**Hand-over after the customer visit: four-valve piccolo trumpet**

The customer supplies orchestral players who need a small trumpet for high baroque parts. It sounds in B flat, an octave above the ordinary trumpet, and the same instrument must also play in A. They expect to sell 400 a year.

What they asked for:

- Changing between B flat and A takes under a minute, without tools.
- At 25 °C either key tunes to A = 440 Hz, with at least 25 cents to spare both ways. Settings stay put while playing.
- The four valves lower the pitch by 2, 1, 3 and 5 semitones, each within 20 cents.
- Neighbouring buttons are no more than 28 mm apart. They need 1 to 3 N over the whole stroke, and come back in under 0.05 s.
- With its mouthpiece it weighs no more than 1.0 kg, as it is held up for an hour at a time.
- It is no longer than 500 mm in either key, mouthpiece in, at any tuning.
- It must take the players' own cornet-shank mouthpieces: taper 1:20, 8.6 mm across the tip, entering 22 mm. One mouthpiece is supplied.
- The closed air path holds 7 kPa.
- Water from the breath can be let out between phrases without taking anything off.
- Players clean and oil it themselves, without tools.

Rough handling to allow for: 50 N from a hand on anything it presses, pulls or hangs on, including the valve loops; 100 N on the mouthpiece along the instrument; 30 N sideways on the rim of the bell.

It lives with warm, wet breath inside and sweaty hands outside, and the lips touch it. It must keep a bright, clean look for years.

Processes and suppliers are open.

## Design

## Pitch sets the tube lengths

An ordinary B flat trumpet sounds like a tube of about 1.48 m, so this one needs 740 mm. A semitone is 6% of that, or 44 mm. Each valve must add 740 × (2^(n/12) − 1) mm for n semitones.

| Valve | Needed in B flat | Needed in A | Built |
|---|---|---|---|
| 1 | 91 mm | 96 mm | 95 mm |
| 2 | 44 mm | 47 mm | 48 mm |
| 3 | 140 mm | 148 mm | 147 mm |
| 4 | 248 mm | 263 mm | 245 mm |

Loops 1 to 3 sit near the A lengths. In B flat they are up to 7 mm long, or 14 cents flat on valve 3. Loop 4 is pulled about 9 mm for A.

## Folding 740 mm into a 500 mm limit

Air runs down a leadpipe behind the valves, through valves 4, 3, 2 and 1, round a 40 mm bend and down the bell. Leadpipe and bell stand 20 mm to either side of the valve axes.

| Choice | Taken | Alternative | Why it loses |
|---|---|---|---|
| First valve on the air path | Valve 4 | Valve 1 | The same 66 mm straight sleeve and 30 mm bend would end 75 mm higher: 520 mm long in A |
| Change of key | Two leadpipes, one 40 mm longer | One long-travel pipe | It needs 24 mm of hold plus 74 mm of travel, 98 mm in a 66 mm straight run |
| Piston | Thin tube on cast passages | Drilled solid brass | About 70 g instead of an estimated 37 g; with this spring the lightest touch falls just under 1 N, and curved passages cannot be drilled |

Valve pitch is 25 mm. The 22 mm caps then stand 3 mm apart.

## Three passages in a 17 mm piston

The slides have an 11 mm bore, from 12 mm tube. Casing ports are 10.5 mm and piston passages 10 mm, because three passages with 1.1 mm walls must pass each other inside a 16 mm bore. The narrowing is my trade-off for a small, light valve.

The stroke is 14 mm. Between a casing port and the piston port that has moved one stroke off it, this leaves 14 − 5.25 − 5 = 3.75 mm of sealing land. The piston is 16.985 mm h5 in a 17 mm H6 bore, so play is 0.015 to 0.034 mm, and oil seals it.

The spring sits in a barrel on top of the piston, away from the water that drains below. Its 0.5 mm wire has 18 coils of 7.9 mm mean diameter: 70,000 × 0.5⁴ / (8 × 7.9³ × 18) = 0.062 N/mm. It is 57 mm free, 29 mm at rest and 15 mm pressed, giving 1.7 to 2.6 N. Solid length is about 10 mm.

A cross-bar through the barrel carries the spring and stops the piston turning. Its key fits one notch in the casing.

## Tuning that stays put

The leadpipe slides in a sleeve and a slit collar grips it. A thumb screw frees it, so changing pipes needs no tool. Travel is 34 mm, and 24 mm of pipe stays in the sleeve at full pull. I expect it in tune 5 mm inward, which leaves 17 mm each way: 1200 × log2(740/723) = 40 cents.

Slides 1, 3 and 4 have 0.03 mm of play, filled with grease. Six sprung tongues at each tip, 0.05 mm over the outer tube's bore, hold the setting. Their cuts reach the mouth after 6, 14 and 58.5 mm of pull, so the useful, airtight pull is about 4, 12 and 56 mm. Loop 2 is fixed.

## Thin bell, real hands

The flare is 100 mm across with a 0.5 mm wall. The 30 N at the rim acts about 190 mm from the edge of the lower brace's foot, where the stem's section modulus is 84 mm³: 5,700 / 84 = 68 MPa. Local bending may double that. Annealed brass yields near 110 MPa, so the spinning stays hard and only soft solder touches it. The brace's foot is 28 mm long to spread the load.

Loop 4 reaches 121 mm from its valve. With 50 N sideways, its two knuckle spigots see about 5,500 / 106 = 52 MPa with the slide home, and 8,300 / 106 = 78 MPa with it drawn 56 mm.

## Pieces and how 400 sets a year are made

| Pieces | Material | Process | What it asks of the shape |
|---|---|---|---|
| Bell flare | Brass C260 | Spun, rim rolled round a wire | A profile that only widens |
| Bell tail, sleeve, links, knuckles, outer tubes, ferrules | Brass C260 | Drawn tube, cut, reamed or milled; tail tapered; tail and sleeve bent | One bend radius each |
| Casings, caps, buttons, posts, stays, braces (except the lower bell brace), leadpipes, receivers, mouthpiece, thumb screw, water-key nipples | Brass C360 | Turned from bar | Reliefs behind threads; tapers open at an end |
| Bows, crook, elbows, lower bell brace, collar, water-key levers and saddles | Brass CC754S | Investment cast, then machined | 1.1 mm walls on the bends; straight ends |
| Piston passages | Brass CC754S | Cast round lost cores | Walls of 1.1 mm |
| Pistons | Stainless 304 | Tube brazed on its passages, ports milled, ground | Round ports, square to the axis |
| Inner slide tubes, stems, key screws | Nickel silver | Turned | Left bare |
| Valve guides | Acetal | Moulded | Even walls |
| Finger hook and arm | Brass C260 | Bent | One thickness each |

Outside brass is silver-plated for lips, sweat and looks, with running faces and threads masked. Mother-of-pearl button inlays are bought. Springs are coiled from stainless wire; felts and corks are die-cut.

## Hot joints first

1. Braze casings, links, posts, elbows, knuckles, crook and loop 1's outer tubes. Ream and hone the bores.
2. Soft-solder the other outer tubes on a mandrel, with stays and braces.
3. Braze the collar on the sleeve, ream both in line and saw the clamp. Solder the sleeve on, then the hook.
4. Close the bell's rim, solder the tail 8 mm deep into the stem, and solder the bell to the block.
5. Solder each slide while its legs stand in their outer tubes, so they come out parallel; add the water keys' nipples and saddles. Braze the pistons on their passages, mill the ports and grind them.
6. Buff, plate, lap and wash.
7. Load guides, springs and stems; oil and insert the pistons; fit caps and buttons.
8. Fit water keys, slides, leadpipe and mouthpiece. Test for leaks, then play.

## Check against the brief

| Target | Verdict |
|---|---|
| Key change without tools | No tool is needed, with a thumb screw and a second pipe; the minute is to be tested |
| A = 440, 25 cents each way | To be tested. Estimated 39 each way in B flat, 28 at the worse end in A. At 20 °C only about 26 cents of sharpening remain in B flat |
| Settings stay put | To be tested: grip is estimated at 6.7 N, against 1.6 N of air at 7 kPa plus the slide's weight |
| Valve intervals within 20 cents | Met by length, 14 cents at worst, with loop 4 pulled about 9 mm for A; single notes may stray, so to be tested |
| Buttons 28 mm apart or less | Met: 25 mm |
| 1 to 3 N | Met: 1.7 to 2.6 N, or 1.2 to 2.1 N with the buttons up, the spring then carrying about 49 g |
| Return under 0.05 s | To be tested: √(2 × 0.014 × 0.049 / 1.2) = 0.034 s with the buttons up, without oil drag |
| 1.0 kg | Not yet shown: 0.973 kg in B flat and 0.983 kg in A are estimates, and solder, plating and wall tolerances can use up the last 17 g, so the first instrument must be weighed. With a cast bell tail of 1.1 mm wall and a mouthpiece of 72 g it would miss, at 1.014 and 1.024 kg. So the tail is bent from drawn tube with a wall of 0.55 to 0.6 mm, which saves 12 g but dents more easily, and the mouthpiece is slim behind its rim, which saves 29 g. A player's own mouthpiece of 72 g still takes it over, to 1.002 and 1.012 kg. That miss stays open: at least 12 g must come off, such as from the bows' 1.1 mm walls, or the customer must say whether the limit counts players' own mouthpieces |
| 500 mm | Met: 405 mm in B flat and 445 mm in A, fully pulled |
| Cornet shank | Met: the receiver's socket tapers 1:20, from 8.6 + 22/20 = 9.7 mm at its mouth to 8.6 mm at 22 mm deep |
| Holds 7 kPa | To be tested; fails with slides pulled past the limits above |
| Letting water out | Met: loops 1, 3 and 4 have water keys; loop 2 is emptied by turning the instrument. Loop 1's bow faces the player, so it drains with the bell raised; without its key, which costs 18 g, the slide would have to be drawn |
| Cleaning without tools | Met: caps unscrew by hand, slides draw out; fixed loop 2 can only be flushed |
| 50 N from a hand | To be tested. The hook's solder sees an estimated 9.5 MPa and bears about 20 briefly. The water key's spring wire is near its limit when open: its stress over repeated use must be worked out before release, and if too high, the wire made thinner or the preload less |
| 100 N on the mouthpiece | To be tested: whether the clamp slips first, and the solder at the sleeve's braces. At the stop, 100 N on 9 mm² is 11 MPa, which brass bears |
| 30 N on the rim | To be tested, at the lower brace's foot and, on the tail's thin wall, at the upper brace's |
| Bright, clean look for years | To be tested: it rests on how fast the silver plate tarnishes, and how it wears under polishing. Inside, what wet breath does to the bare brass passages and their brazed joints isn't shown, and needs a corrosion test |

design.py (build123d, millimetres) builds the pieces and their assembly, and ends with product, the parts list, where each made piece names the folder of its shop programs. Its other words: bodies: what moves as one, the first standing still; joins: how the copies of a body hold; joints: a tree, each at 0 in the pose drawn; stops: copies that meet at the end of a range; springs: their two ends; order: each copy with the way it comes from, and how far; show: about six seconds of the product at work; stands: false if it is held, hung or bolted down; beside: lies by the product; yearly: how many are made in a year; spec: the ratings, loads, sizes and flows of such a product; tolerances: datums, sizes and fits that matter, by piece. Part 1 of 2:

FILE: design.py
"""Four-valve Bb/A piccolo trumpet, standing on its bell."""
from math import asin, atan2, cos, degrees, hypot, radians, sin

from build123d import *


# Layout. The bell's axis lies at x = 0, the valves' axes at y = 0.
FIRST_VALVE_Z, VALVE_PITCH = 279, 25
VALVE_Z = [FIRST_VALVE_Z - k * VALVE_PITCH for k in range(4)]
LOOP_X, LEAD_X = 61, -3  # middle of the loops; axis of the leadpipe
SIDE = 20  # bell, leadpipe and loop 3 stand so far beside the valves

# Tubing
TUBE_D, WALL, OUTER_D = 12, 0.5, 13
BORE, BEND_BORE, PORT_D = TUBE_D - 2 * WALL, 10.8, 10.5  # of slides; of bends and knuckles; of ports, links and sleeve
PLAY, GAP = 0.03, 0.1  # on diameter: for grease; for braze and solder
BOW_R, BOW_LEG, CROOK_OUT, ELBOW_FROM = 10, 4, 9, 6
LAP, BUTT, FERRULE_L, LONG_FERRULE_L = 3, 0.2, 6, 11  # BUTT: room for solder between two ends in a ferrule
# Loops 1, 3 and 4, from their valve's axis: where the outer tubes' bores start and end, and the ferrules' length.
# With the pistons' passages, loops 1 to 4 add 95, 48, 147 and 245 mm.
LOOPS = {1: (10, 23, FERRULE_L), 3: (BOW_R, 36, FERRULE_L), 4: (12, 93, LONG_FERRULE_L)}
SPIGOT_L = {1: 0, 3: 5, 4: 15.5}  # elbows and knuckles reach so far into the outer tubes
ENGAGED = {loop: end - start - SPIGOT_L[loop] - 0.5 for loop, (start, end, _) in LOOPS.items()}  # inner tubes in the outer ones
# The tip of each inner tube is left a little over size and sawn into six tongues, which press on the outer tube
TIP_D, TIP_LEAD, TIP_L, TIP_CUTS, TIP_CUT_L, CUT_W = 12.05, 0.6, 1.2, (0, 60, 120), 6.5, 0.5
STAY_AT = {3: 25, 4: 72}
POST_D, SPOOL_RIM, WAIST_R, POST_Z = 7, 0.5, 3, (19.5, -26)

# Valve. z runs from the middle of its loop toward the button, with the valve at rest.
STROKE, LOW, HIGH = 14, -9, -1  # LOW and HIGH: the ports of the main air path
CASING_D, CASING_BORE, CASING_FOOT, CASING_TOP = 19, 17, -45, 75
BALUSTER_D, BEAD_Z, FOOT_BEAD_Z, FOOT_BEAD_L = 20.4, 32, -41, 3
CHAMBER_D, CHAMBER_Z, BORE_LEAD = 18.4, 38, 0.2
SPOT_FACE = CASING_D / 2 - 0.4  # floor of the recess that locates each tube on its port
# Ways that the low, high and loop ports face: 0 is toward the mouthpiece. Valve 4 is valve 1 turned round.
PORTS = {"end": (180, 270, 0), "second": (0, 180, 270), "third": (180, 0, 270)}
# The middles of the arcs that the open passage and the two loop passages follow
CURVES = {"end": [(-1.5, -2, -5.5), (0, 1.5, 6), (1.2, -1.3, 18.6)],
          "second": [(-0.5, 1, -6), (1.8, -1.8, 6), (-1.2, -1.2, 18.6)],
          "third": [(0.5, 1, -6), (-1.8, -1.8, 6), (1.2, -1.2, 18.6)]}
PISTON_PLAY, PISTON_FIT = 0.015, "h5"  # least play in the honed H6 casing; grinding and lapping only add to it
PISTON_D, PISTON_BORE, PISTON_FOOT, PISTON_TOP = CASING_BORE - PISTON_PLAY, 16, -19, 32
PASSAGE_D, LINER_WALL, LINER_D = 10, 1.1, PISTON_BORE - GAP
DISC_T, DISC_HOLLOW = 2, 13.5  # a vented disc shuts each end
NOSE_TIP, NOSE_D, NOSE_L = 15.7, 16.7, 1  # the lower disc's nose seats the tube, and leads it past the chamber's ledge
BARREL_D, BARREL_BORE = 11, 9.5  # the spring's barrel on the upper disc
GUIDE_T, GUIDE_WIDE, GUIDE_NARROW, GUIDE_PLAY = 2, 4, 3, 0.15
KEY_W, KEY_L, NOTCH_DEPTH, PILOT_D, PILOT_H = 2, 3, 1.5, 7.3, 2  # under the guide's wide arm; inside the spring
SPRING_Z = CHAMBER_Z + GUIDE_T
SLOT_FROM, SLOT_TO = CHAMBER_Z - 0.5, SPRING_Z + STROKE + 0.5
# Caps and stems engage only 5 to 6 turns, which bear more than the thin walls behind them.
FINE, TOP_THREAD, PLUG_THREAD, PLUG_L, PLUG_TAPPED = 0.5, 20, 10, 4, 5.5  # M20, M19 and M10 x 0.5
PLUG_HOLLOW, RELIEF, ROOT = 7, 1.1, 0.7  # a thread's relief: its width, and how far under the diameter
CAP_D, CAP_SKIRT, CAP_T = 22, 3.5, 3  # the skirts' knurl isn't drawn
BOTTOM_SKIRT, DISH_D, DISH_DEPTH, VENT_D = 4.2, 17, 2, 4  # dish and vent
CAP_HOLLOW = 1  # under the top cap's crown
NECK_Z = CASING_TOP - CAP_SKIRT - 0.9
FELT_T, FELT_D, FELT_SUNK = 2, 18, 1  # felts are picked by thickness, to line the ports up at both stops
STEM_D, STEM_HOLE, SHOULDER_D, SHOULDER_T = 5.5, 6, 13, 1
BARREL_TOP = CASING_TOP + CAP_HOLLOW - FELT_T - SHOULDER_T
FELT_Z = CASING_TOP + CAP_T - FELT_SUNK
BUTTON_Z = FELT_Z + FELT_T + STROKE
STEM_L = BUTTON_Z - BARREL_TOP
BUTTON_D, BUTTON_T = 16, 4
PEARL_D, PEARL_T, PEARL_SUNK = 12.7, 2, 1.7  # half-inch inlay dot
M3, STUD_L, STUD_TAPPED, STUD_DRILLED = 3, 5, 6, 17  # the stem is drilled hollow
SPRING_D, SPRING_WIRE, SPRING_COILS, SPRING_FREE = 8.4, 0.5, 18, 57
SPRING_L = BARREL_TOP - PLUG_L - SPRING_Z

# Bell
BELL_D, BELL_WALL = 100, 0.5
BEAD_R, RIM_WIRE_D, RIM_SLOPE, RIM_CURL = 1.3, 1.5, 20, 300
TAIL_R, TAIL_D = 40, 14.2
TAIL_BORE, TAIL_WIDE, TAIL_LAP = 12, TAIL_D - 2 * BELL_WALL - GAP, 8  # the tail fits inside the bell, and narrows to TUBE_D
SEAM_Z = FIRST_VALVE_Z - TAIL_R  # the tail is soldered into the spun bell here
BRACED_BELL_D, BELL_TAPER = 15, 1 / 44  # where it crosses valve 4
FLARE = [(TAIL_D / 2 - BELL_WALL, SEAM_Z), (BRACED_BELL_D / 2 - BELL_WALL, VALVE_Z[3]), (7.55, 160), (8.4, 120), (9.5, 90),
         (11.3, 60), (13.9, 40), (18.2, 25), (26.2, 13), (37, 5)]  # inside radius, height
BRACE_D, BRACE_FOOT_L, BRACE_FOOT_W, BRACE_FOOT_T = 10, 28, 13.5, 1.2  # the lower brace spreads its load on the bell
BRACE_ANGLE = degrees(asin(1 - VALVE_PITCH / TAIL_R))  # the tail has turned so far where it crosses valve 2
BRACE_X, BRACED_TAIL_D = TAIL_R * (1 - cos(radians(BRACE_ANGLE))), TAIL_WIDE - (TAIL_WIDE - TUBE_D) * BRACE_ANGLE / 90
ELBOW_X = LOOP_X - HIGH - BOW_R - LAP  # where bell and sleeve meet their elbows

# Leadpipe
SLEEVE_TOP = 300
SLEEVE_R, SLEEVE_BORE, SLEEVE_REAMED = 30, 11, 61
COLLAR_D, COLLAR_TOP = 13.4, 324
COLLAR_L = COLLAR_TOP - SLEEVE_TOP
COLLAR_CLEAR = 11.3  # above its band the collar stands off the pipe, so the sleeve takes side loads
LUG_D, LUG_X, LUG_Z, LUG_W, LUG_HOLE = 5.5, 9.5, 4.2, 9, 3.2
BAND, SLIT_W, SAW_D, SAW_X = 6.5, 0.8, 20, 14.6  # saw cuts that free the clamping band
PIP_D, PIP_X, PIP_Z = 4.5, 8, 17
KNOB_D, KNOB_T, KNOB_NECK = 8, 3.5, 3.5  # its knurl isn't drawn
PIPE_L, A_LONGER = 60, 40  # below the collar's top; what the A pipe adds above it
SPARE_AT = (10, 95)  # the A pipe lies behind the bell
PIPE_IN, IN_TUNE, PIPE_OUT = 22, -5, 12  # travel of either pipe, and where it sounds A = 440 at 25 C
VENTURI_D, PIPE_BORE, PIPE_END_D = 8, 9.2, 10  # a taper from each end; the A pipe is plain between them
SHANK_TIP, SHANK_TAPER, SHANK_IN, SHANK_GAP = 8.6, 1 / 20, 22, 2  # cornet shank
RECEIVER_L, RECEIVER_D, STOP_RING_D, STOP_RING_TOP = 30.5, 10.8, 11.8, 23.5
RECEIVER_FOOT, PIPE_SPIGOT = 2, 9.6
PIPE_TOP = RECEIVER_L - SHANK_IN - SHANK_GAP
PIPE_TAPER = (PIPE_L + PIPE_TOP) / 2
MOUTHPIECE_L, RIM_D, CUP_D = 60.5, 26, 16.5
CUP_DEPTH, THROAT_D, BACKBORE_D, BACKBORE_L = 6, 4.2, 7.8, 44  # a piccolo's shallow cup

# Finger hook and its arm
HOOK_AT, HOOK_LEAN, HOOK_W, HOOK_EDGE_R, ARM_EDGE_R = (-20, 170), 7, 5, 1, 0.5
HOOK_T, HOOK_PATH = 2.5, (14, 8.5, 162, 8.5)  # straight, radius, angle, straight
ARM_T, ARM_R, ARM_END = 3.5, 6, 11.5
HOOK_POST_D, HOOK_POST_X, ARM_Y, ARM_SUNK = 12, -1.5, 13.2, 3  # the arm lies in the post's slot, behind the casing
ARM_AT = (HOOK_AT[0] + (HOOK_T + ARM_T) / 2 / cos(radians(HOOK_LEAN)), HOOK_AT[1])
ARM_RISE = VALVE_Z[3] - ARM_AT[1] - ARM_R * (1 - sin(radians(HOOK_LEAN)))
ARM_PATH = (ARM_RISE / cos(radians(HOOK_LEAN)), ARM_R, 90 - HOOK_LEAN, ARM_END)
SLEEVE_PATH = (SLEEVE_TOP - VALVE_Z[3] - SLEEVE_R, SLEEVE_R, 90, ELBOW_X - LEAD_X - SLEEVE_R)

# Water key. Radii count from the bow's centre, angles from its crown.
PIVOT_R, PIVOT_ANGLE, DRAIN_ANGLE = 24, 18, 58
NIPPLE_R, SEAT_R = 16.4, 19.5
DRAIN_HOLE, DRAIN_BORE, LIP_D = 4, 2.5, 3.1  # the narrow lip sinks into the cork
CORK_D, CORK_T, CORK_SUNK, CORK_SQUEEZE, KEY_CUP_D, KEY_CUP_T = 8.5, 3, 1, 0.4, 10.6, 3.5
CORK_R = SEAT_R - CORK_SQUEEZE
HUB_D, LEVER_T, LEVER_H, PADDLE_T, PADDLE_D, PADDLE_X = 6.8, 2.6, 4.2, 2, 8, -20
SADDLE_W, SADDLE_H = 7, 9.5
FORK, EAR_T, TAPPED_EAR_T, END_PLAY = 13.2, 1.5, 3.4, 0.3
TONGUE_L, TONGUE_Y, TONGUE_T, TONGUE_W = 13.5, 4.2, 3, 13.4
PIN_HOLE, PIN_L, PIN_HEAD_D, PIN_HEAD_T, PIN_SLOT = 3, FORK + EAR_T + END_PLAY, 3.8, 1.5, 0.6
M2, M2_PITCH, M2_ROOT = 2, 0.4, 1.45
KEY_WIRE, COIL_R, COIL_PITCH, COIL_ANGLE, COIL_LEG, BRIDGE_LEG, PRELOAD = 0.9, 2.6, 0.92, 1613, 10, 8, 25
BRIDGE_R, COIL_L = (LEVER_T + KEY_WIRE) / 2 + GAP, COIL_PITCH * COIL_ANGLE / 360
TAIL_Y = COIL_R + KEY_WIRE / 2
KEY_SWING = round(degrees(atan2(TONGUE_Y, TONGUE_L) + asin(TAIL_Y / hypot(TONGUE_Y, TONGUE_L))), 1)
PIVOT = Vector(0, PIVOT_R).rotate(Axis.Z, -PIVOT_ANGLE)
DRAIN = Rot(0, 0, -DRAIN_ANGLE) * Rot(-90, 0, 0)
KEY_CUP = Pos(-PIVOT) * DRAIN * Pos(0, 0, CORK_R + CORK_T - CORK_SUNK)

UP = (Align.CENTER, Align.CENTER, Align.MIN)


# ---- Features that several pieces share

def turned(*corners, mode=Mode.ADD):
    """Revolves a section about z. A corner is (diameter, z) or (diameter, z, radius)."""
    with BuildSketch(Plane.XZ) as section:
        Polygon(*[(d / 2, z) for d, z, *_ in corners], align=None)
        for d, z, *radius in corners:
            if radius:
                fillet(section.vertices().sort_by_distance((d / 2, z))[0], *radius)
    revolve(section.sketch, Axis.Z, mode=mode)


def rod(d, start, end, place=Location(), mode=Mode.ADD):
    """A cylinder along the z of a place."""
    with Locations(place * Pos(0, 0, start)):
        Cylinder(d / 2, end - start, align=UP, mode=mode)


def hole(d, start, end, place=Location()):
    rod(d, start, end, place, Mode.SUBTRACT)


def cope(radius, place=Location()):
    """The seat on a tube that runs along the x of a place."""
    hole(2 * radius, -20, 20, place * Rot(0, 90, 0))


def seat(place=Location()):
    """A tube's end on a casing that runs along the x of a place: it saddles the wall, and sinks into the port's spot face."""
    with BuildSketch() as wall:
        Circle(CASING_D / 2)
        Rectangle(2 * SPOT_FACE, 2 * CASING_D, mode=Mode.INTERSECT)
    extrude(place * Rot(0, 90, 0) * wall.sketch, 20, both=True, mode=Mode.SUBTRACT)


def spigot(d, length, end):
    """Steps a bend down to d, so far back from an end whose z points out of it."""
    with BuildSketch() as ring:
        Circle(d / 2 + 1)
        Circle(d / 2, mode=Mode.SUBTRACT)
    extrude(end * ring.sketch, length, both=True, mode=Mode.SUBTRACT)


def port(angle, z):
    """A place on a valve's axis: its z points out through the casing, its x toward the button."""
    return Plane((0, 0, z), (0, 0, 1), Vector(1, 0).rotate(Axis.Z, angle)).location


def tube(d, bore, length):
    with BuildPart() as piece:
        rod(d, 0, length)
        hole(bore, 0, length)
    return piece.part


def bent(section, first, radius, angle, last, start=(0, 0)):
    """A section that runs along y, bends toward x and runs on."""
    with BuildPart() as piece:
        with BuildLine() as path:
            lead = PolarLine(start, first, 90)
            arc = JernArc(lead @ 1, lead % 1, radius, -angle)
            PolarLine(arc @ 1, last, direction=arc % 1)
        sweep(Pos(*start) * (Plane.XZ * section), path.wire())
    return piece.part


def cored(outside, inside):
    """The wall of a seamless bend."""
    add(outside)
    add(inside, mode=Mode.SUBTRACT)


# ---- Valve block

def casing_ports(kind):
    """Way and level of each port, and the diameter of its spot face."""
    low, high, loop = PORTS[kind]
    return [(low, LOW, TUBE_D + GAP), (high, HIGH, (OUTER_D if kind == "end" else TUBE_D) + GAP),
            (loop, -BOW_R, OUTER_D + GAP), (loop, BOW_R, OUTER_D + GAP)]


def notch():
    """The one seat of the guide's key. Neither arm fits it, so the piston locks one way round only."""
    with BuildSketch() as keyway:
        Rectangle(CHAMBER_D, KEY_W + GUIDE_PLAY, align=(Align.MIN, Align.CENTER))
        Circle(CHAMBER_D / 2, mode=Mode.INTERSECT)
    return keyway.sketch


def casing(kind):
    with BuildPart() as piece:
        turned((0, CASING_FOOT), (CASING_D - ROOT, CASING_FOOT), (CASING_D, CASING_FOOT + ROOT / 2),
               (CASING_D, FOOT_BEAD_Z - RELIEF), (CASING_D - ROOT, FOOT_BEAD_Z - RELIEF), (CASING_D - ROOT, FOOT_BEAD_Z),
               (BALUSTER_D, FOOT_BEAD_Z), (BALUSTER_D, FOOT_BEAD_Z + FOOT_BEAD_L, 1), (CASING_D, FOOT_BEAD_Z + FOOT_BEAD_L + 0.8),  # the bottom cap's seat
               (CASING_D, BEAD_Z - 1), (BALUSTER_D, BEAD_Z, 0.6), (CASING_D + 0.2, BEAD_Z + 1.2, 1),
               (BALUSTER_D, BEAD_Z + 4, 4), (BALUSTER_D, NECK_Z), (TOP_THREAD - ROOT, NECK_Z),
               (TOP_THREAD - ROOT, NECK_Z + RELIEF), (TOP_THREAD, NECK_Z + RELIEF),
               (TOP_THREAD, CASING_TOP - ROOT / 2), (TOP_THREAD - ROOT, CASING_TOP), (0, CASING_TOP))
        turned((0, CASING_FOOT), (CASING_BORE, CASING_FOOT), (CASING_BORE, CHAMBER_Z - BORE_LEAD), (CASING_BORE + 2 * BORE_LEAD, CHAMBER_Z),
               (CHAMBER_D, CHAMBER_Z), (CHAMBER_D, CASING_TOP), (0, CASING_TOP), mode=Mode.SUBTRACT)
        extrude(Pos(0, 0, CHAMBER_Z) * notch(), -NOTCH_DEPTH, mode=Mode.SUBTRACT)
        for angle, z, d in casing_ports(kind):
            hole(PORT_D, 0, CASING_D, port(angle, z))
            hole(d, SPOT_FACE, CASING_D, port(angle, z))
    return piece.part


def make_end_casing():
    return casing("end")


def make_second_casing():
    return casing("second")


def make_third_casing():
    return casing("third")


def make_link():
    with BuildPart() as piece:
        add(tube(TUBE_D, PORT_D, VALVE_PITCH))
        seat()
        seat(Pos(0, 0, VALVE_PITCH))
    return piece.part


def make_knuckle():
    shoulder = LOOPS[4][0]
    with BuildPart() as piece:
        rod(OUTER_D, 0, shoulder)
        rod(TUBE_D - GAP, shoulder, shoulder + SPIGOT_L[4])
        hole(BEND_BORE, 0, shoulder + SPIGOT_L[4])
        seat()
    return piece.part


# Turned braces: diameter, distance between the two tubes' axes, their radii, and the angle at which they cross
SPOOLS = {"post": (POST_D, VALVE_PITCH, CASING_D / 2, CASING_D / 2, 0),
          "stay": (POST_D, 2 * BOW_R, OUTER_D / 2, OUTER_D / 2, 0),
          "loop brace": (POST_D, SIDE, CASING_D / 2, (OUTER_D + GAP) / 2, 90),
          "sleeve brace": (9, SIDE, BALUSTER_D / 2, TUBE_D / 2, 90),
          "upper bell brace": (9.5, SIDE, BALUSTER_D / 2, BRACED_TAIL_D / 2 + GAP, 90 - BRACE_ANGLE)}


def spool_waist(span, foot_r, head_r):
    """Where the hollow between the two flanges starts and ends, and its radius."""
    foot, head = foot_r + SPOOL_RIM, span - head_r - SPOOL_RIM
    return foot, head, max(WAIST_R, 0.75 * (head - foot))


def spool(d, span, foot_r, head_r, cross):
    foot, head, radius = spool_waist(span, foot_r, head_r)
    with BuildPart() as piece:
        with BuildSketch(Plane.XZ):
            with BuildLine():
                side = RadiusArc((d / 2, foot), (d / 2, head), radius)
                Polyline(side @ 1, (d / 2, span), (0, span), (0, 0), (d / 2, 0), side @ 0)
            make_face()
        revolve(axis=Axis.Z)
        cope(foot_r)
        cope(head_r, Pos(0, 0, span) * Rot(0, 0, cross))
    return piece.part


def make_post():
    return spool(*SPOOLS["post"])


def make_stay():
    return spool(*SPOOLS["stay"])


def make_loop_brace():
    return spool(*SPOOLS["loop brace"])


def make_sleeve_brace():
    return spool(*SPOOLS["sleeve brace"])


def make_upper_bell_brace():
    return spool(*SPOOLS["upper bell brace"])


def braced_bell(more):
    """The bell where it crosses the lower brace, so much larger across."""
    reach = 2 * BRACE_FOOT_L
    with BuildPart() as cone:
        with Locations(Pos(0, 0, SIDE) * Rot(-90, 0, 0)):
            Cone(*[(BRACED_BELL_D + more + way * reach * BELL_TAPER) / 2 for way in (-1, 1)], 2 * reach)
    return cone.part


def make_lower_bell_brace():
    with BuildPart() as piece:
        with BuildSketch():
            Ellipse(BRACE_FOOT_W / 2, BRACE_FOOT_L / 2)
        extrude(amount=SIDE)
        add(braced_bell(GAP + 2 * BRACE_FOOT_T), mode=Mode.INTERSECT)
        rod(BRACE_D, 0, SIDE)
        fillet(piece.edges(Select.NEW), 0.6)
        add(braced_bell(GAP), mode=Mode.SUBTRACT)
        cope(BALUSTER_D / 2 + PLAY)
    return piece.part


def make_hook_post():
    with BuildPart() as piece:
        rod(HOOK_POST_D, 0, ARM_Y + ARM_SUNK)
        cope(BALUSTER_D / 2)
        with Locations((0, 0, ARM_Y)):
            Box(2 * HOOK_POST_D, ARM_T + GAP, ARM_SUNK, align=UP, mode=Mode.SUBTRACT)
    return piece.part


def make_finger_hook():
    return bent(RectangleRounded(HOOK_T, HOOK_W, HOOK_EDGE_R), *HOOK_PATH)


def make_hook_arm():
    return bent(RectangleRounded(ARM_T, HOOK_W, ARM_EDGE_R), *ARM_PATH)


# ---- Valves

def piston_ports(kind):
    """Way and level of the two ports of the open passage, of the passage into the loop, and of the one back."""
    low, high, loop = PORTS[kind]
    return [(low, LOW), (high, HIGH), (low, LOW + STROKE), (loop, STROKE - BOW_R), (high, HIGH + STROKE), (loop, STROKE + BOW_R)]


def piston(kind):
    """A thin tube. Its ports are finished once it is brazed on its liners, from the slot of the guide."""
    with BuildPart() as piece:
        rod(PISTON_D, PISTON_FOOT, PISTON_TOP)
        chamfer(piece.edges().filter_by(GeomType.CIRCLE), 0.15)
        hole(PISTON_BORE, PISTON_FOOT, PISTON_TOP)
        for mouth in piston_ports(kind):
            hole(PASSAGE_D, 0, PISTON_D, port(*mouth))
    return piece.part


def make_end_piston():
    return piston("end")


def make_second_piston():
    return piston("second")


def make_third_piston():
    return piston("third")

def passages(kind, d, past=6):
    """A piston's three curved passages, run on past their ports."""
    mouths, ducts = [(port(*mouth) * Pos(0, 0, PISTON_BORE / 2)).position for mouth in piston_ports(kind)], []
    for points in zip(mouths[::2], CURVES[kind], mouths[1::2]):
        arc = ThreePointArc(*points)
        axis, half = Axis(arc.arc_center, arc.normal()), degrees((arc.length / 2 + past) / arc.radius)
        section = Plane(arc @ 0.5, arc.arc_center - arc @ 0.5, arc % 0.5) * Circle(d / 2)
        ducts.append(revolve(section.rotate(axis, -half), axis, 2 * half))
    return ducts

def liner_casting(kind, stock=0):
    """Three curved liners on a rib, between the two discs, under the barrel."""
    # The small radii in the rib's corners aren't drawn
    outside = Cylinder(LINER_D / 2 + stock, 2 * CASING_TOP, rotation=(0, 0, 90))
    walls, bores = [duct & outside for duct in passages(kind, PASSAGE_D + 2 * LINER_WALL)], passages(kind, PASSAGE_D)
    with BuildPart() as piece:
        with Locations((0, 0, PISTON_FOOT)):
            Box(LINER_WALL, CASING_D, PISTON_TOP - PISTON_FOOT, align=UP)
        rod(CASING_D, PISTON_FOOT - NOSE_L - stock, PISTON_FOOT + DISC_T)
        rod(CASING_D, PISTON_TOP - DISC_T, PISTON_TOP + stock)
        add(outside, mode=Mode.INTERSECT)
        add(walls)
        add(bores, mode=Mode.SUBTRACT)
        rod(BARREL_D + 2 * stock, PISTON_TOP, BARREL_TOP + stock)
        hole(BARREL_BORE - 2 * stock, PISTON_TOP + stock, CASING_TOP)
    return piece.part


def liner(kind):
    casting = liner_casting(kind)
    with BuildPart() as piece:
        add(casting)
        hole(CASING_D, CASING_FOOT, PISTON_FOOT)
        turned((0, PISTON_FOOT - NOSE_L), (NOSE_TIP, PISTON_FOOT - NOSE_L), (NOSE_D, PISTON_FOOT), (0, PISTON_FOOT))
        hole(DISC_HOLLOW, CASING_FOOT, PISTON_FOOT + DISC_T - LINER_WALL)
        hole(VENT_D, PISTON_FOOT, PISTON_FOOT + DISC_T + 1)
        hole(VENT_D, PISTON_TOP - DISC_T - 1, PISTON_TOP)
        hole(PLUG_THREAD, BARREL_TOP - PLUG_TAPPED, BARREL_TOP)
        for angle, arm in ((0, GUIDE_WIDE), (180, GUIDE_NARROW)):
            with BuildSketch(port(angle, (SLOT_FROM + SLOT_TO) / 2)):
                SlotCenterToCenter(SLOT_TO - SLOT_FROM, arm + GUIDE_PLAY)
            extrude(amount=BARREL_D, mode=Mode.SUBTRACT)
    return piece.part


def make_end_liner():
    return liner("end")


def make_second_liner():
    return liner("second")


def make_third_liner():
    return liner("third")


def make_valve_guide():
    """Both arms lie on the chamber's ledge. The pilot stands in the spring, which keeps the guide on a lifted piston."""
    reach = (CHAMBER_D - GUIDE_PLAY) / 2
    with BuildPart() as piece:
        with BuildSketch():
            Rectangle(CHAMBER_D, GUIDE_NARROW)
            with Locations((-3.8, 0)):
                Rectangle(CHAMBER_D, GUIDE_WIDE, align=(Align.MIN, Align.CENTER))
        extrude(amount=GUIDE_T)
        with BuildSketch(Plane.XY.offset(GUIDE_T)):
            SlotOverall(PILOT_D, GUIDE_NARROW)
        extrude(amount=PILOT_H, taper=3)
        with Locations((CHAMBER_D / 2, 0)):
            Box(KEY_L, KEY_W, NOTCH_DEPTH - GUIDE_PLAY, align=(Align.MAX, Align.CENTER, Align.MAX))
        Cylinder(reach, CHAMBER_D, mode=Mode.INTERSECT)
    return piece.part


def make_valve_spring():
    return tube(SPRING_D, SPRING_D - 2 * SPRING_WIRE, SPRING_L)  # the room that the coils take


def make_valve_stem():
    root = PLUG_THREAD - ROOT
    with BuildPart() as piece:
        turned((0, -PLUG_L), (root, -PLUG_L), (PLUG_THREAD, ROOT / 2 - PLUG_L), (PLUG_THREAD, -RELIEF), (root, -RELIEF), (root, 0),
               (SHOULDER_D, 0), (SHOULDER_D, SHOULDER_T), (STEM_D, SHOULDER_T), (STEM_D, STEM_L), (0, STEM_L))
        hole(PLUG_HOLLOW, -PLUG_L, -RELIEF)
        hole(M3 - FINE, STEM_L - STUD_DRILLED, STEM_L)
        hole(M3, STEM_L - STUD_TAPPED, STEM_L)
    return piece.part


def stud(length, d=M3, root=M3 - ROOT):
    """Corners of a threaded stud under z = 0, with its chamfer and relief."""
    return (0, -length), (root, -length), (d, (d - root) / 2 - length), (d, -RELIEF), (root, -RELIEF), (root, 0)


def make_button():
    with BuildPart() as piece:
        turned(*stud(STUD_L), (BUTTON_D, 0, 1.8), (BUTTON_D, BUTTON_T, 1.2), (0, BUTTON_T))
        hole(PEARL_D + GAP, BUTTON_T - PEARL_SUNK, BUTTON_T)
    return piece.part


def make_pearl():
    with BuildPart() as piece:
        rod(PEARL_D, 0, PEARL_T)
        fillet(piece.edges().sort_by(Axis.Z)[-1], 0.3)
    return piece.part


def make_stem_felt():
    return tube(SHOULDER_D, STEM_HOLE, FELT_T)


def make_cap_felt():
    return tube(FELT_D + 0.5, STEM_HOLE + 1, FELT_T)  # squeezed into the cap's recess


def make_top_cap():
    with BuildPart() as piece:
        turned((0, -CAP_SKIRT), (CAP_D - 0.8, -CAP_SKIRT), (CAP_D, 0.4 - CAP_SKIRT), (CAP_D, 0.2, 2), (FELT_D + 1.2, CAP_T), (0, CAP_T))
        hole(TOP_THREAD, -CAP_SKIRT, 0)
        hole(FELT_D, 0, CAP_HOLLOW)
        hole(STEM_HOLE, 0, CAP_T)
        hole(FELT_D, CAP_T - FELT_SUNK, CAP_T)
    return piece.part


def make_bottom_cap():
    with BuildPart() as piece:
        turned((0, -BOTTOM_SKIRT), (CAP_D - 1.2, -BOTTOM_SKIRT), (CAP_D, 0.6 - BOTTOM_SKIRT),
               (CAP_D, 1, 1.5), (CASING_D, CAP_T, 0.8), (0, CAP_T))
        hole(CASING_D, -BOTTOM_SKIRT, 0)
        hole(VENT_D, 0, CAP_T)
        hole(DISH_D, CAP_T - DISH_DEPTH, CAP_T)
    return piece.part


# ---- Loops

BOW_ENDS = [Pos(way * BOW_R, -BOW_LEG) * Rot(90, 0, 0) for way in (-1, 1)]


def bow_duct(d, leg=BOW_LEG):
    return bent(Circle(d / 2), leg, BOW_R, 180, leg, (-BOW_R, -leg))


def elbow_duct(d, last):
    return bent(Circle(d / 2), SIDE - BOW_R - ELBOW_FROM, BOW_R, 90, last, (0, ELBOW_FROM))


def make_bow():
    outside, inside = bow_duct(OUTER_D), bow_duct(BEND_BORE)
    with BuildPart() as piece:
        cored(outside, inside)
        for end in BOW_ENDS:
            spigot(TUBE_D, LAP, end)
        hole(DRAIN_HOLE, BOW_R, SEAT_R, DRAIN)
    return piece.part


def make_crook():
    outside, inside = bow_duct(OUTER_D), bow_duct(BEND_BORE)
    with BuildPart() as piece:
        cored(outside, inside)
        seat(Pos(0, -CROOK_OUT) * Rot(-90, 0, 0))
    return piece.part


# Diameter and length of the spigot, and its angle to the casing's axis
ELBOWS = {"loop": (TUBE_D - GAP, SPIGOT_L[3], 90), "port": (TUBE_D, LAP - BUTT, 0)}


def elbow(d, length, cross):
    outside, inside = elbow_duct(OUTER_D, length), elbow_duct(BEND_BORE, length)
    with BuildPart() as piece:
        cored(outside, inside)
        spigot(d, length, Pos(BOW_R + length, SIDE) * Rot(0, 90, 0))
        seat(Rot(-90, 0, cross))
    return piece.part


def make_loop_elbow():
    return elbow(*ELBOWS["loop"])


def make_port_elbow():
    return elbow(*ELBOWS["port"])


def outer_tube(loop):
    start, end, _ = LOOPS[loop]
    return tube(OUTER_D, TUBE_D, end - start)


def inner_tube(loop):
    d, length = TUBE_D - PLAY, ENGAGED[loop] + LOOPS[loop][2] - LAP - BUTT
    with BuildPart() as piece:
        turned((BORE, 0), (TUBE_D - 0.4, 0), (TIP_D, TIP_LEAD), (TIP_D, TIP_L), (d, TIP_L + TIP_LEAD), (d, length), (BORE, length))
        with Locations(*[Rot(0, 0, angle) for angle in TIP_CUTS]):
            Box(OUTER_D, CUT_W, TIP_CUT_L, align=UP, mode=Mode.SUBTRACT)
    return piece.part


def make_first_outer_tube():
    """Short enough to stand on the casing without a knuckle."""
    start, end, _ = LOOPS[1]
    with BuildPart() as piece:
        add(tube(OUTER_D, BEND_BORE, end))
        hole(TUBE_D, start, end)
        seat()
    return piece.part


def make_third_outer_tube():
    return outer_tube(3)


def make_fourth_outer_tube():
    return outer_tube(4)


def make_first_inner_tube():
    return inner_tube(1)


def make_third_inner_tube():
    return inner_tube(3)


def make_fourth_inner_tube():
    return inner_tube(4)


def make_ferrule():
    return tube(OUTER_D, TUBE_D + GAP, FERRULE_L)


def make_long_ferrule():
    return tube(OUTER_D, TUBE_D + GAP, LONG_FERRULE_L)


# ---- Water keys, each piece about the pivot or the drain's axis

def make_nipple():
    spigot, height = DRAIN_HOLE - GAP, SEAT_R - NIPPLE_R
    with BuildPart() as piece:
        turned((0, -0.7), (spigot, -0.7), (spigot, 0), (5.8, 0), (5.8, 0.5), (4.5, 1.5), (LIP_D, height), (0, height))
        hole(DRAIN_BORE, -1, height)
    return piece.part


def make_key_cork():
    with BuildPart() as piece:
        rod(CORK_D - GAP, 0, CORK_T)
    return piece.part


def saddle_casting():
    with BuildPart() as piece:
        with BuildSketch(Plane.XY.offset(-FORK / 2 - EAR_T)):
            Circle(SADDLE_W / 2)
            Rectangle(SADDLE_W, SADDLE_H, align=(Align.CENTER, Align.MAX))
        extrude(amount=EAR_T + FORK + TAPPED_EAR_T)
        with Locations(Rot(0, 0, PIVOT_ANGLE) * Pos(0, -TONGUE_Y)):
            Box(TONGUE_L, TONGUE_T, TONGUE_W, align=(Align.MAX, Align.MAX, Align.CENTER))  # foot on the bow's crown: bears the spring, stops the key
            Box(2 * SADDLE_W, SADDLE_H, FORK, align=(Align.CENTER, Align.MIN, Align.CENTER), mode=Mode.SUBTRACT)
        fillet(piece.edges().filter_by(lambda edge: abs(edge.length - TONGUE_T) < 1e-3).sort_by(Axis.X)[:2], 2)
        with Locations((0, -PIVOT_R)):
            Torus(BOW_R, OUTER_D / 2 + PLAY, mode=Mode.SUBTRACT)
    return piece.part


def make_key_saddle():
    with BuildPart() as piece:
        add(saddle_casting())
        hole(PIN_HOLE, -FORK, 0)
        hole(M2, 0, FORK)
    return piece.part


def key_casting():
    with BuildPart() as piece:
        with BuildSketch():  # the tail from the side, then from above
            with BuildLine():
                tail = PolarLine((0, TAIL_Y + PADDLE_T / 2), TONGUE_L + 1, 180)
                JernArc(tail @ 1, tail % 1, 20, 32)
            trace(line_width=PADDLE_T)
        extrude(amount=PADDLE_D, both=True)
        with BuildSketch(Plane.XZ):
            SlotCenterPoint((0, 0), (PADDLE_X, 0), PADDLE_D)
        extrude(amount=PADDLE_D, both=True, mode=Mode.INTERSECT)
        with BuildSketch():
            with BuildLine() as arm:
                ThreePointArc((0, 2.8), (5, -1.5), (9.6, -7))
            SlotArc(arm.wire(), LEVER_H)
        extrude(amount=LEVER_T / 2, both=True)
        rod(HUB_D, -LEVER_T / 2, LEVER_T / 2)
        rod(KEY_CUP_D, 0, KEY_CUP_T, KEY_CUP)
        split(bisect_by=Plane(KEY_CUP).offset(KEY_CUP_T), keep=Keep.BOTTOM)
        hole(CORK_D, -CORK_T, CORK_SUNK, KEY_CUP)
    return piece.part


def make_water_key():
    with BuildPart() as piece:
        add(key_casting())
        hole(PIN_HOLE, -FORK, FORK)
    return piece.part


def make_key_screw():
    """A shoulder screw: it draws up on the tapped ear, and its head stays clear of the other."""
    shank, top = PIN_HOLE - GAP / 2, PIN_L + PIN_HEAD_T
    with BuildPart() as piece:
        turned(*stud(TAPPED_EAR_T, M2, M2_ROOT), (shank, 0), (shank, PIN_L), (PIN_HEAD_D, PIN_L), (PIN_HEAD_D, top), (0, top))
        with Locations((0, 0, top)):
            Box(PIN_HEAD_D, PIN_SLOT, PIN_HEAD_T, mode=Mode.SUBTRACT)
    return piece.part


def make_key_spring():
    """A coil on each side of the lever: their bridge presses under its tail, their ends on the saddle."""
    with BuildPart() as piece:
        with BuildLine() as path:
            coil = Helix(COIL_PITCH, COIL_L, COIL_R, (0, 0, BRIDGE_R))
            Line(coil @ 1, coil @ 1 + Vector(0, COIL_LEG).rotate(Axis.Z, COIL_ANGLE))
            leg = Line(coil @ 0, (COIL_R, -BRIDGE_LEG, BRIDGE_R))
            bridge = TangentArc(leg @ 1, (COIL_R, -BRIDGE_LEG - BRIDGE_R, 0), tangent=leg % 1)
        with BuildSketch():
            with Locations(bridge @ 1):
                Circle(KEY_WIRE / 2)
        sweep(path=path.wire())
        mirror(about=Plane.XY)
    return piece.part


# ---- Bell

def flare_line():
    """The inside of the bell, from the tail to where the bead begins."""
    rim = Vector(BELL_D / 2 - BEAD_R, BEAD_R) + Vector(0, -BEAD_R).rotate(Axis.Z, -RIM_SLOPE)
    return Spline(*FLARE, rim, tangents=[Vector(BELL_TAPER / 2, -1), Vector(1, 0).rotate(Axis.Z, -RIM_SLOPE)])


def make_bell_flare():
    with BuildPart() as piece:
        with BuildSketch(Plane.XZ):
            with BuildLine():
                inside = flare_line()
                outside = Spline((TAIL_D / 2, SEAM_Z), *[inside @ (k / 40) + (inside % (k / 40)).rotate(Axis.Z, 90) * BELL_WALL for k in range(1, 41)])
                bead = JernArc(inside @ 1, inside % 1, BEAD_R, RIM_CURL)
                lining = JernArc(outside @ 1, inside % 1, BEAD_R - BELL_WALL, RIM_CURL)
                Line(inside @ 0, outside @ 0)
                Line(bead @ 1, lining @ 1)
            make_face()
        revolve(axis=Axis.Z)
    return piece.part


def make_rim_wire():
    with BuildPart() as piece:
        Torus(BELL_D / 2 - BEAD_R, RIM_WIRE_D / 2)
    return piece.part


def tail_duct(wide, narrow):
    """The tail from inside the bell, along y, and round toward x."""
    with BuildPart() as piece:
        with BuildLine():
            bend = JernArc((0, 0), (0, 1), TAIL_R, -90)
        for k in range(7):
            with BuildSketch(Plane(bend @ (k / 6), (bend % (k / 6)).cross(Vector(0, 0, 1)), bend % (k / 6))):
                Circle((wide + (narrow - wide) * k / 6) / 2)
        loft()
        extrude(piece.faces().sort_by(Axis.Y)[0], TAIL_LAP)
        extrude(piece.faces().sort_by(Axis.X)[-1], ELBOW_X - TAIL_R)
    return piece.part


def make_bell_tail():
    """Thin drawn tube, tapered and bent. Its plain ends fit the bell and the ferrule."""
    outside, inside = tail_duct(TAIL_WIDE, TUBE_D), tail_duct(TAIL_BORE, BEND_BORE)
    with BuildPart() as piece:
        cored(outside, inside)
    return piece.part


# ---- Leadpipe

def make_sleeve():
    ring = Circle(TUBE_D / 2) - Circle(PORT_D / 2)
    with BuildPart() as piece:
        add(bent(ring, *SLEEVE_PATH))
        hole(SLEEVE_BORE, 0, SLEEVE_REAMED, Rot(-90, 0, 0))
    return piece.part


def collar_casting():
    with BuildPart() as piece:
        rod(PIP_D, 0, PIP_X, port(0, PIP_Z))
        fillet(piece.edges().sort_by(Axis.X)[-1], 1.3)
        rod(COLLAR_D, -LAP, COLLAR_L)
        with BuildSketch(Plane.XZ):
            SlotCenterPoint((LUG_X / 2, LUG_Z), (LUG_X, LUG_Z), LUG_D)
        extrude(amount=LUG_W / 2, both=True)
    return piece.part


def make_clamp_collar():
    screw = Pos(LUG_X, 0, LUG_Z) * Rot(90, 0, 0)
    with BuildPart() as piece:
        add(collar_casting())
        hole(SLEEVE_BORE, 0, COLLAR_L)
        hole(COLLAR_CLEAR, LUG_Z + BAND / 2, COLLAR_L)
        hole(TUBE_D + GAP, -LAP, 0)
        hole(LUG_HOLE, 0, LUG_W, screw)
        hole(M3, -LUG_W, 0, screw)
        hole(SAW_D, -SLIT_W / 2, SLIT_W / 2, Pos(SAW_X, 0, LUG_Z) * Rot(90, 0, 0))
        with Locations((0, 0, LUG_Z - BAND / 2), (0, 0, LUG_Z + BAND / 2)):
            Box(COLLAR_D, 2 * COLLAR_D, CUT_W, align=(Align.MIN, Align.CENTER, Align.CENTER), mode=Mode.SUBTRACT)
    return piece.part


def make_thumb_screw():
    top = KNOB_NECK + KNOB_T
    with BuildPart() as piece:
        turned(*stud(LUG_W), (5, 0), (5, KNOB_NECK), (KNOB_D, KNOB_NECK, 0.5), (KNOB_D, top, 1), (0, top))
    return piece.part


def leadpipe(longer):
    d, shoulder, top = SLEEVE_BORE - GAP / 2, RECEIVER_FOOT + longer, PIPE_TOP + longer
    with BuildPart() as piece:
        turned((PIPE_END_D, -PIPE_L), (d - 0.25, -PIPE_L), (d, 1 - PIPE_L), (d, shoulder), (PIPE_SPIGOT, shoulder), (PIPE_SPIGOT, top),
               (VENTURI_D, top), *[(PIPE_BORE, top - PIPE_TAPER)] * bool(longer), (PIPE_BORE, PIPE_TAPER - PIPE_L))
    return piece.part


def make_leadpipe():
    return leadpipe(0)


def make_a_leadpipe():
    """Swapped for the Bb pipe to play in A. It has a stop ring of its own"""
    with BuildPart() as piece:
        add(leadpipe(A_LONGER))
        turned((PIPE_END_D, PIPE_IN), (STOP_RING_D, PIPE_IN), (STOP_RING_D, STOP_RING_TOP), (PIPE_END_D, STOP_RING_TOP + 0.8))
    return piece.part


def make_receiver():
    socket = PIPE_SPIGOT + GAP
    with BuildPart() as piece:
        turned((socket, RECEIVER_FOOT), (RECEIVER_D, RECEIVER_FOOT), (COLLAR_CLEAR - 2 * GAP, PIPE_IN), (STOP_RING_D, PIPE_IN),
               (STOP_RING_D, STOP_RING_TOP), (RECEIVER_D, STOP_RING_TOP + 0.5), (RECEIVER_D, RECEIVER_L, 0.3),
               (SHANK_TIP + SHANK_IN * SHANK_TAPER, RECEIVER_L), (SHANK_TIP - SHANK_GAP * SHANK_TAPER, PIPE_TOP), (socket, PIPE_TOP))
    return piece.part

def make_mouthpiece():
    shank, top = SHANK_TIP + (SHANK_IN + 2) * SHANK_TAPER, MOUTHPIECE_L
    with BuildPart() as piece:
        turned((BACKBORE_D, 0), (SHANK_TIP, 0), (shank, SHANK_IN + 2),  # shank
               (shank, 28.6), (11.4, 29.5, 0.5), (9.2, 31, 2), (9.2, 44, 4),  # bead and neck
               (16, 54.5, 2), (RIM_D, 55.5, 1), (RIM_D, top, 2.5),  # bowl, slim to save weight, and rim
               (CUP_D, top, 1.5), (14, top - 3.5, 4), (THROAT_D, top - CUP_DEPTH, 3), (THROAT_D, BACKBORE_L))  # cup and throat
    return piece.part

# ---- Places

VALVES = [Pos(LOOP_X, 0, z) * Rot(0, -90, 0) * Rot(0, 0, turn) for z, turn in zip(VALVE_Z, (0, 0, 0, 180))]
PORT_ELBOW = port(0, HIGH)
LEAD = Pos(LEAD_X, SIDE)
HOOK_Y = ARM_Y + HOOK_W / 2
SPARE = Pos(*SPARE_AT, STOP_RING_D / 2) * Rot(-90, 0, 0)


def along(loop, out):
    """A place between a loop's legs, so far from its valve's axis; y points toward the bow."""
    return Pos(LOOP_X, -SIDE * (loop == 3), VALVE_Z[loop - 1]) * Rot(90 if loop == 1 else -90, 0, 0) * Pos(0, out)


def legs(loop, out):
    return [along(loop, out) * Pos(way * BOW_R, 0) * Rot(-90, 0, 0) for way in (-1, 1)]


BOWS = {loop: along(loop, end + ferrule - LAP + BOW_LEG) for loop, (_, end, ferrule) in LOOPS.items()}
KEYS = [bow * Pos(PIVOT) for bow in BOWS.values()]
KEY_SPRING = Rot(180, 0, -90)

if __name__ == "__main__":
    end_casing, link, post, knuckle, stay = make_end_casing(), make_link(), make_post(), make_knuckle(), make_stay()
    end_piston, end_liner, guide, spring = make_end_piston(), make_end_liner(), make_valve_guide(), make_valve_spring()
    stem, stem_felt, cap_felt, button, pearl = make_valve_stem(), make_stem_felt(), make_cap_felt(), make_button(), make_pearl()
    top_cap, bottom_cap, ferrule, receiver = make_top_cap(), make_bottom_cap(), make_ferrule(), make_receiver()
    assembly = Compound(children=[
        *[VALVES[k] * end_casing for k in (0, 3)],  # End casing
        VALVES[1] * make_second_casing(),  # Second casing-1
        VALVES[2] * make_third_casing(),  # Third casing-1
        *[valve * port(180, z) * link for valve, z in zip(VALVES, (LOW, HIGH, LOW))],  # Link
        *[valve * port(180, z) * post for valve in VALVES[:3] for z in POST_Z],  # Post
        *[leg * knuckle for leg in legs(4, 0)],  # Knuckle
        VALVES[1] * port(0, 0) * Pos(0, CROOK_OUT) * make_crook(),  # Crook-1
        *[VALVES[2] * Pos(0, 0, z) * Rot(0, 0, 180) * make_loop_elbow() for z in (BOW_R, -BOW_R)],  # Loop elbow
        *[VALVES[k] * PORT_ELBOW * make_port_elbow() for k in (0, 3)],  # Port elbow
        *[VALVES[k] * Pos(0, -SIDE, HIGH + BOW_R) * ferrule for k in (0, 3)],  # Ferrule
        *[leg * make_first_outer_tube() for leg in legs(1, 0)],  # First outer tube
        *[leg * make_third_outer_tube() for leg in legs(3, LOOPS[3][0])],  # Third outer tube
        *[leg * make_fourth_outer_tube() for leg in legs(4, LOOPS[4][0])],  # Fourth outer tube
        *[legs(loop, out)[0] * port(0, 0) * stay for loop, out in STAY_AT.items()],  # Stay
        *[VALVES[3] * port(90, z) * make_loop_brace() for z in (BOW_R, -BOW_R)],  # Loop brace
        *[leg * make_first_inner_tube() for leg in legs(1, LOOPS[1][1] - ENGAGED[1])],  # First inner tube
        *[leg * make_third_inner_tube() for leg in legs(3, LOOPS[3][1] - ENGAGED[3])],  # Third inner tube
        *[leg * make_fourth_inner_tube() for leg in legs(4, LOOPS[4][1] - ENGAGED[4])],  # Fourth inner tube
        *[leg * ferrule for loop in (1, 3) for leg in legs(loop, LOOPS[loop][1])],  # Ferrule
        *[leg * make_long_ferrule() for leg in legs(4, LOOPS[4][1])],  # Long ferrule
        *[bow * make_bow() for bow in BOWS.values()],  # Bow
        *[bow * DRAIN * Pos(0, 0, NIPPLE_R) * make_nipple() for bow in BOWS.values()],  # Nipple
        *[bow * DRAIN * Pos(0, 0, CORK_R) * make_key_cork() for bow in BOWS.values()],  # Key cork
        *[key * Rot(0, 0, -PIVOT_ANGLE) * make_key_saddle() for key in KEYS],  # Key saddle
        *[key * make_water_key() for key in KEYS],  # Water key
        *[key * KEY_SPRING * make_key_spring() for key in KEYS],  # Key spring
        *[key * Pos(0, 0, FORK / 2) * Rot(180, 0, 0) * make_key_screw() for key in KEYS],  # Key screw
        Pos(0, -SIDE) * make_bell_flare(),  # Bell flare-1
        Pos(0, -SIDE, BEAD_R) * make_rim_wire(),  # Rim wire-1
        Pos(0, -SIDE, SEAM_Z) * Rot(90, 0, 0) * make_bell_tail(),  # Bell tail-1
        VALVES[1] * port(270, LOOP_X - BRACE_X) * make_upper_bell_brace(),  # Upper bell brace-1
        VALVES[3] * port(90, LOOP_X) * make_lower_bell_brace(),  # Lower bell brace-1
        *[valve * port(90, LOOP_X - LEAD_X) * make_sleeve_brace() for valve in VALVES[:2]],  # Sleeve brace
        LEAD * Pos(0, 0, SLEEVE_TOP) * Rot(-90, 0, 0) * make_sleeve(),  # Sleeve-1
        LEAD * Pos(0, 0, SLEEVE_TOP) * make_clamp_collar(),  # Clamp collar-1
        LEAD * Pos(LUG_X, -LUG_W / 2, SLEEVE_TOP + LUG_Z) * Rot(90, 0, 0) * make_thumb_screw(),  # Thumb screw-1
        LEAD * Pos(0, 0, COLLAR_TOP) * make_leadpipe(),  # Leadpipe-1
        SPARE * make_a_leadpipe(),  # A leadpipe-1
        *[place * receiver for place in (LEAD * Pos(0, 0, COLLAR_TOP), SPARE * Pos(0, 0, A_LONGER))],  # Receiver
        LEAD * Pos(0, 0, COLLAR_TOP + RECEIVER_L - SHANK_IN) * make_mouthpiece(),  # Mouthpiece-1
        VALVES[3] * port(270, LOOP_X - HOOK_POST_X) * make_hook_post(),  # Hook post-1
        Pos(ARM_AT[0], HOOK_Y, ARM_AT[1]) * Rot(90, 0, -HOOK_LEAN) * make_hook_arm(),  # Hook arm-1
        Pos(HOOK_AT[0], HOOK_Y, HOOK_AT[1]) * Rot(90, 180, HOOK_LEAN) * make_finger_hook(),  # Finger hook-1
        *[VALVES[k] * end_piston for k in (0, 3)],  # End piston
        VALVES[1] * make_second_piston(),  # Second piston-1
        VALVES[2] * make_third_piston(),  # Third piston-1
        *[VALVES[k] * end_liner for k in (0, 3)],  # End liner
        VALVES[1] * make_second_liner(),  # Second liner-1
        VALVES[2] * make_third_liner(),  # Third liner-1
        *[valve * Pos(0, 0, CHAMBER_Z) * guide for valve in VALVES],  # Valve guide
        *[valve * Pos(0, 0, SPRING_Z) * spring for valve in VALVES],  # Valve spring
        *[valve * Pos(0, 0, BARREL_TOP) * stem for valve in VALVES],  # Valve stem
        *[valve * Pos(0, 0, BARREL_TOP + SHOULDER_T) * stem_felt for valve in VALVES],  # Stem felt
        *[valve * Pos(0, 0, CASING_TOP) * top_cap for valve in VALVES],  # Top cap
        *[valve * Pos(0, 0, FELT_Z) * cap_felt for valve in VALVES],  # Cap felt
        *[valve * Pos(0, 0, BUTTON_Z) * button for valve in VALVES],  # Button
        *[valve * Pos(0, 0, BUTTON_Z + BUTTON_T - PEARL_SUNK) * pearl for valve in VALVES],  # Pearl
        *[valve * Pos(0, 0, FOOT_BEAD_Z - BOTTOM_SKIRT) * Rot(180, 0, 0) * bottom_cap for valve in VALVES],  # Bottom cap
    ])


# ---- The product

def copies(name, *numbers):
    return [f"{name}-{n}" for n in numbers]


def made(material, finish, *names):
    return {name: {"folder": name.lower().replace(" ", "_"), "material": material, "finish": finish} for name in names}


def thread(d, start, end, male=False, pitch=FINE):
    return {"male": male, "d": d, "pitch": pitch, "from": [0, 0, start], "to": [0, 0, end]}


def solder(copy, *others):
    return [[copy, other, "solder"] for other in others]


def put(way, travel, *names):
    return {"put": list(names), "from": list(way), "travel": travel}


def group(name, first, *steps):
    return {"group": name, "steps": [{"put": [first]}, *steps]}


def at(place, *point):
    return list((place * Pos(*point)).position)


LEFT, RIGHT, FRONT, BACK, ABOVE, BELOW = (-1, 0, 0), (1, 0, 0), (0, -1, 0), (0, 1, 0), (0, 0, 1), (0, 0, -1)
DRAIN_WAYS = [(bow * DRAIN).z_axis.direction for bow in BOWS.values()]
CASINGS = ["End casing-1", "Second casing-1", "Third casing-1", "End casing-2"]
PISTONS, LINERS = [[name.replace("casing", part) for name in CASINGS] for part in ("piston", "liner")]
SLIDES = {1: ("First", "Bow-1", copies("Ferrule", 3, 4)), 3: ("Third", "Bow-2", copies("Ferrule", 5, 6)),
          4: ("Fourth", "Bow-3", copies("Long ferrule", 1, 2))}

pieces = {
    **made("brass C260", "silver", "Bell flare", "Bell tail", "Sleeve", "Link", "Knuckle", "First outer tube", "Third outer tube",
           "Fourth outer tube", "Ferrule", "Long ferrule", "Finger hook", "Hook arm"),
    **made("brass C360", "silver", "End casing", "Second casing", "Third casing", "Post", "Stay", "Loop brace", "Sleeve brace",
           "Upper bell brace", "Hook post", "Top cap", "Bottom cap", "Button", "Nipple", "Thumb screw",
           "Leadpipe", "A leadpipe", "Receiver", "Mouthpiece"),
    **made("brass CC754S", "silver", "Bow", "Crook", "Loop elbow", "Port elbow", "Lower bell brace",
           "Water key", "Key saddle", "Clamp collar"),
    **made("brass CC754S", "brass", "End liner", "Second liner", "Third liner"),
    **made("nickel silver", "nickel", "First inner tube", "Third inner tube", "Fourth inner tube", "Valve stem", "Key screw"),  # bare, not plated
    **made("brass C260", "brass", "Rim wire"),
    **made("acetal (POM)", "white plastic", "Valve guide"),
    **made("stainless steel 304", "stainless steel", "End piston", "Second piston", "Third piston"),
    **made("stainless spring steel 301", "stainless steel", "Valve spring", "Key spring"),
    **made("felt", "black felt", "Stem felt", "Cap felt"),
    **made("cork", "cork", "Key cork"),
    "Pearl": {"bought": f"mother-of-pearl inlay {PEARL_D} x {PEARL_T}", "material": "mother-of-pearl", "finish": "#f4f1ea plastic", "grams": 0.7},
}
pieces["Bell flare"]["set"] = True  # its rim is rolled round the wire
for kind in ("End", "Second", "Third"):
    pieces[f"{kind} casing"]["threads"] = [thread(TOP_THREAD, CASING_TOP, CASING_TOP - CAP_SKIRT, True),
                                           thread(CASING_D, CASING_FOOT, FOOT_BEAD_Z, True)]
    pieces[f"{kind} liner"]["threads"] = [thread(PLUG_THREAD, BARREL_TOP, BARREL_TOP - PLUG_TAPPED)]
pieces["Top cap"]["threads"] = [thread(TOP_THREAD, -CAP_SKIRT, 0)]
pieces["Bottom cap"]["threads"] = [thread(CASING_D, -BOTTOM_SKIRT, 0)]
pieces["Valve stem"]["threads"] = [thread(PLUG_THREAD, 0, -PLUG_L, True), thread(M3, STEM_L, STEM_L - STUD_TAPPED)]
pieces["Button"]["threads"] = [thread(M3, 0, -STUD_L, True)]
pieces["Thumb screw"]["threads"] = [thread(M3, 0, -LUG_W, True)]
pieces["Clamp collar"]["threads"] = [{**thread(M3, 0, 0), "from": [LUG_X, 0, LUG_Z], "to": [LUG_X, LUG_W / 2, LUG_Z]}]
pieces["Key screw"]["threads"] = [thread(M2, 0, -TAPPED_EAR_T, True, M2_PITCH)]
pieces["Key saddle"]["threads"] = [thread(M2, FORK / 2, FORK / 2 + TAPPED_EAR_T, pitch=M2_PITCH)]

bodies, joins, joints, stops, springs = {"frame": []}, [], [], [], []

# "solder" is silver braze in the block (casings, links, posts, first outer tubes, knuckles, crook, elbows),
# in the pistons and at collar and receivers, and soft solder in all that is joined to these afterwards
order = [{"put": [CASINGS[3]]}]
for n in (3, 2, 1):
    between = [f"Link-{n}", *copies("Post", 2 * n - 1, 2 * n)]
    joins += solder(CASINGS[n], *between) + solder(CASINGS[n - 1], *between)
    order += [put(ABOVE, 20, *between), put(ABOVE, 20, CASINGS[n - 1])]
for casing_copy, way, *stubs in [(CASINGS[0], ABOVE, *copies("First outer tube", 1, 2)), (CASINGS[0], FRONT, "Port elbow-1"),
                                 (CASINGS[1], FRONT, "Crook-1"), (CASINGS[2], FRONT, *copies("Loop elbow", 1, 2)),
                                 (CASINGS[3], BELOW, *copies("Knuckle", 1, 2)), (CASINGS[3], BACK, "Port elbow-2")]:
    joins += solder(casing_copy, *stubs)
    order.append(put(way, 20, *stubs))
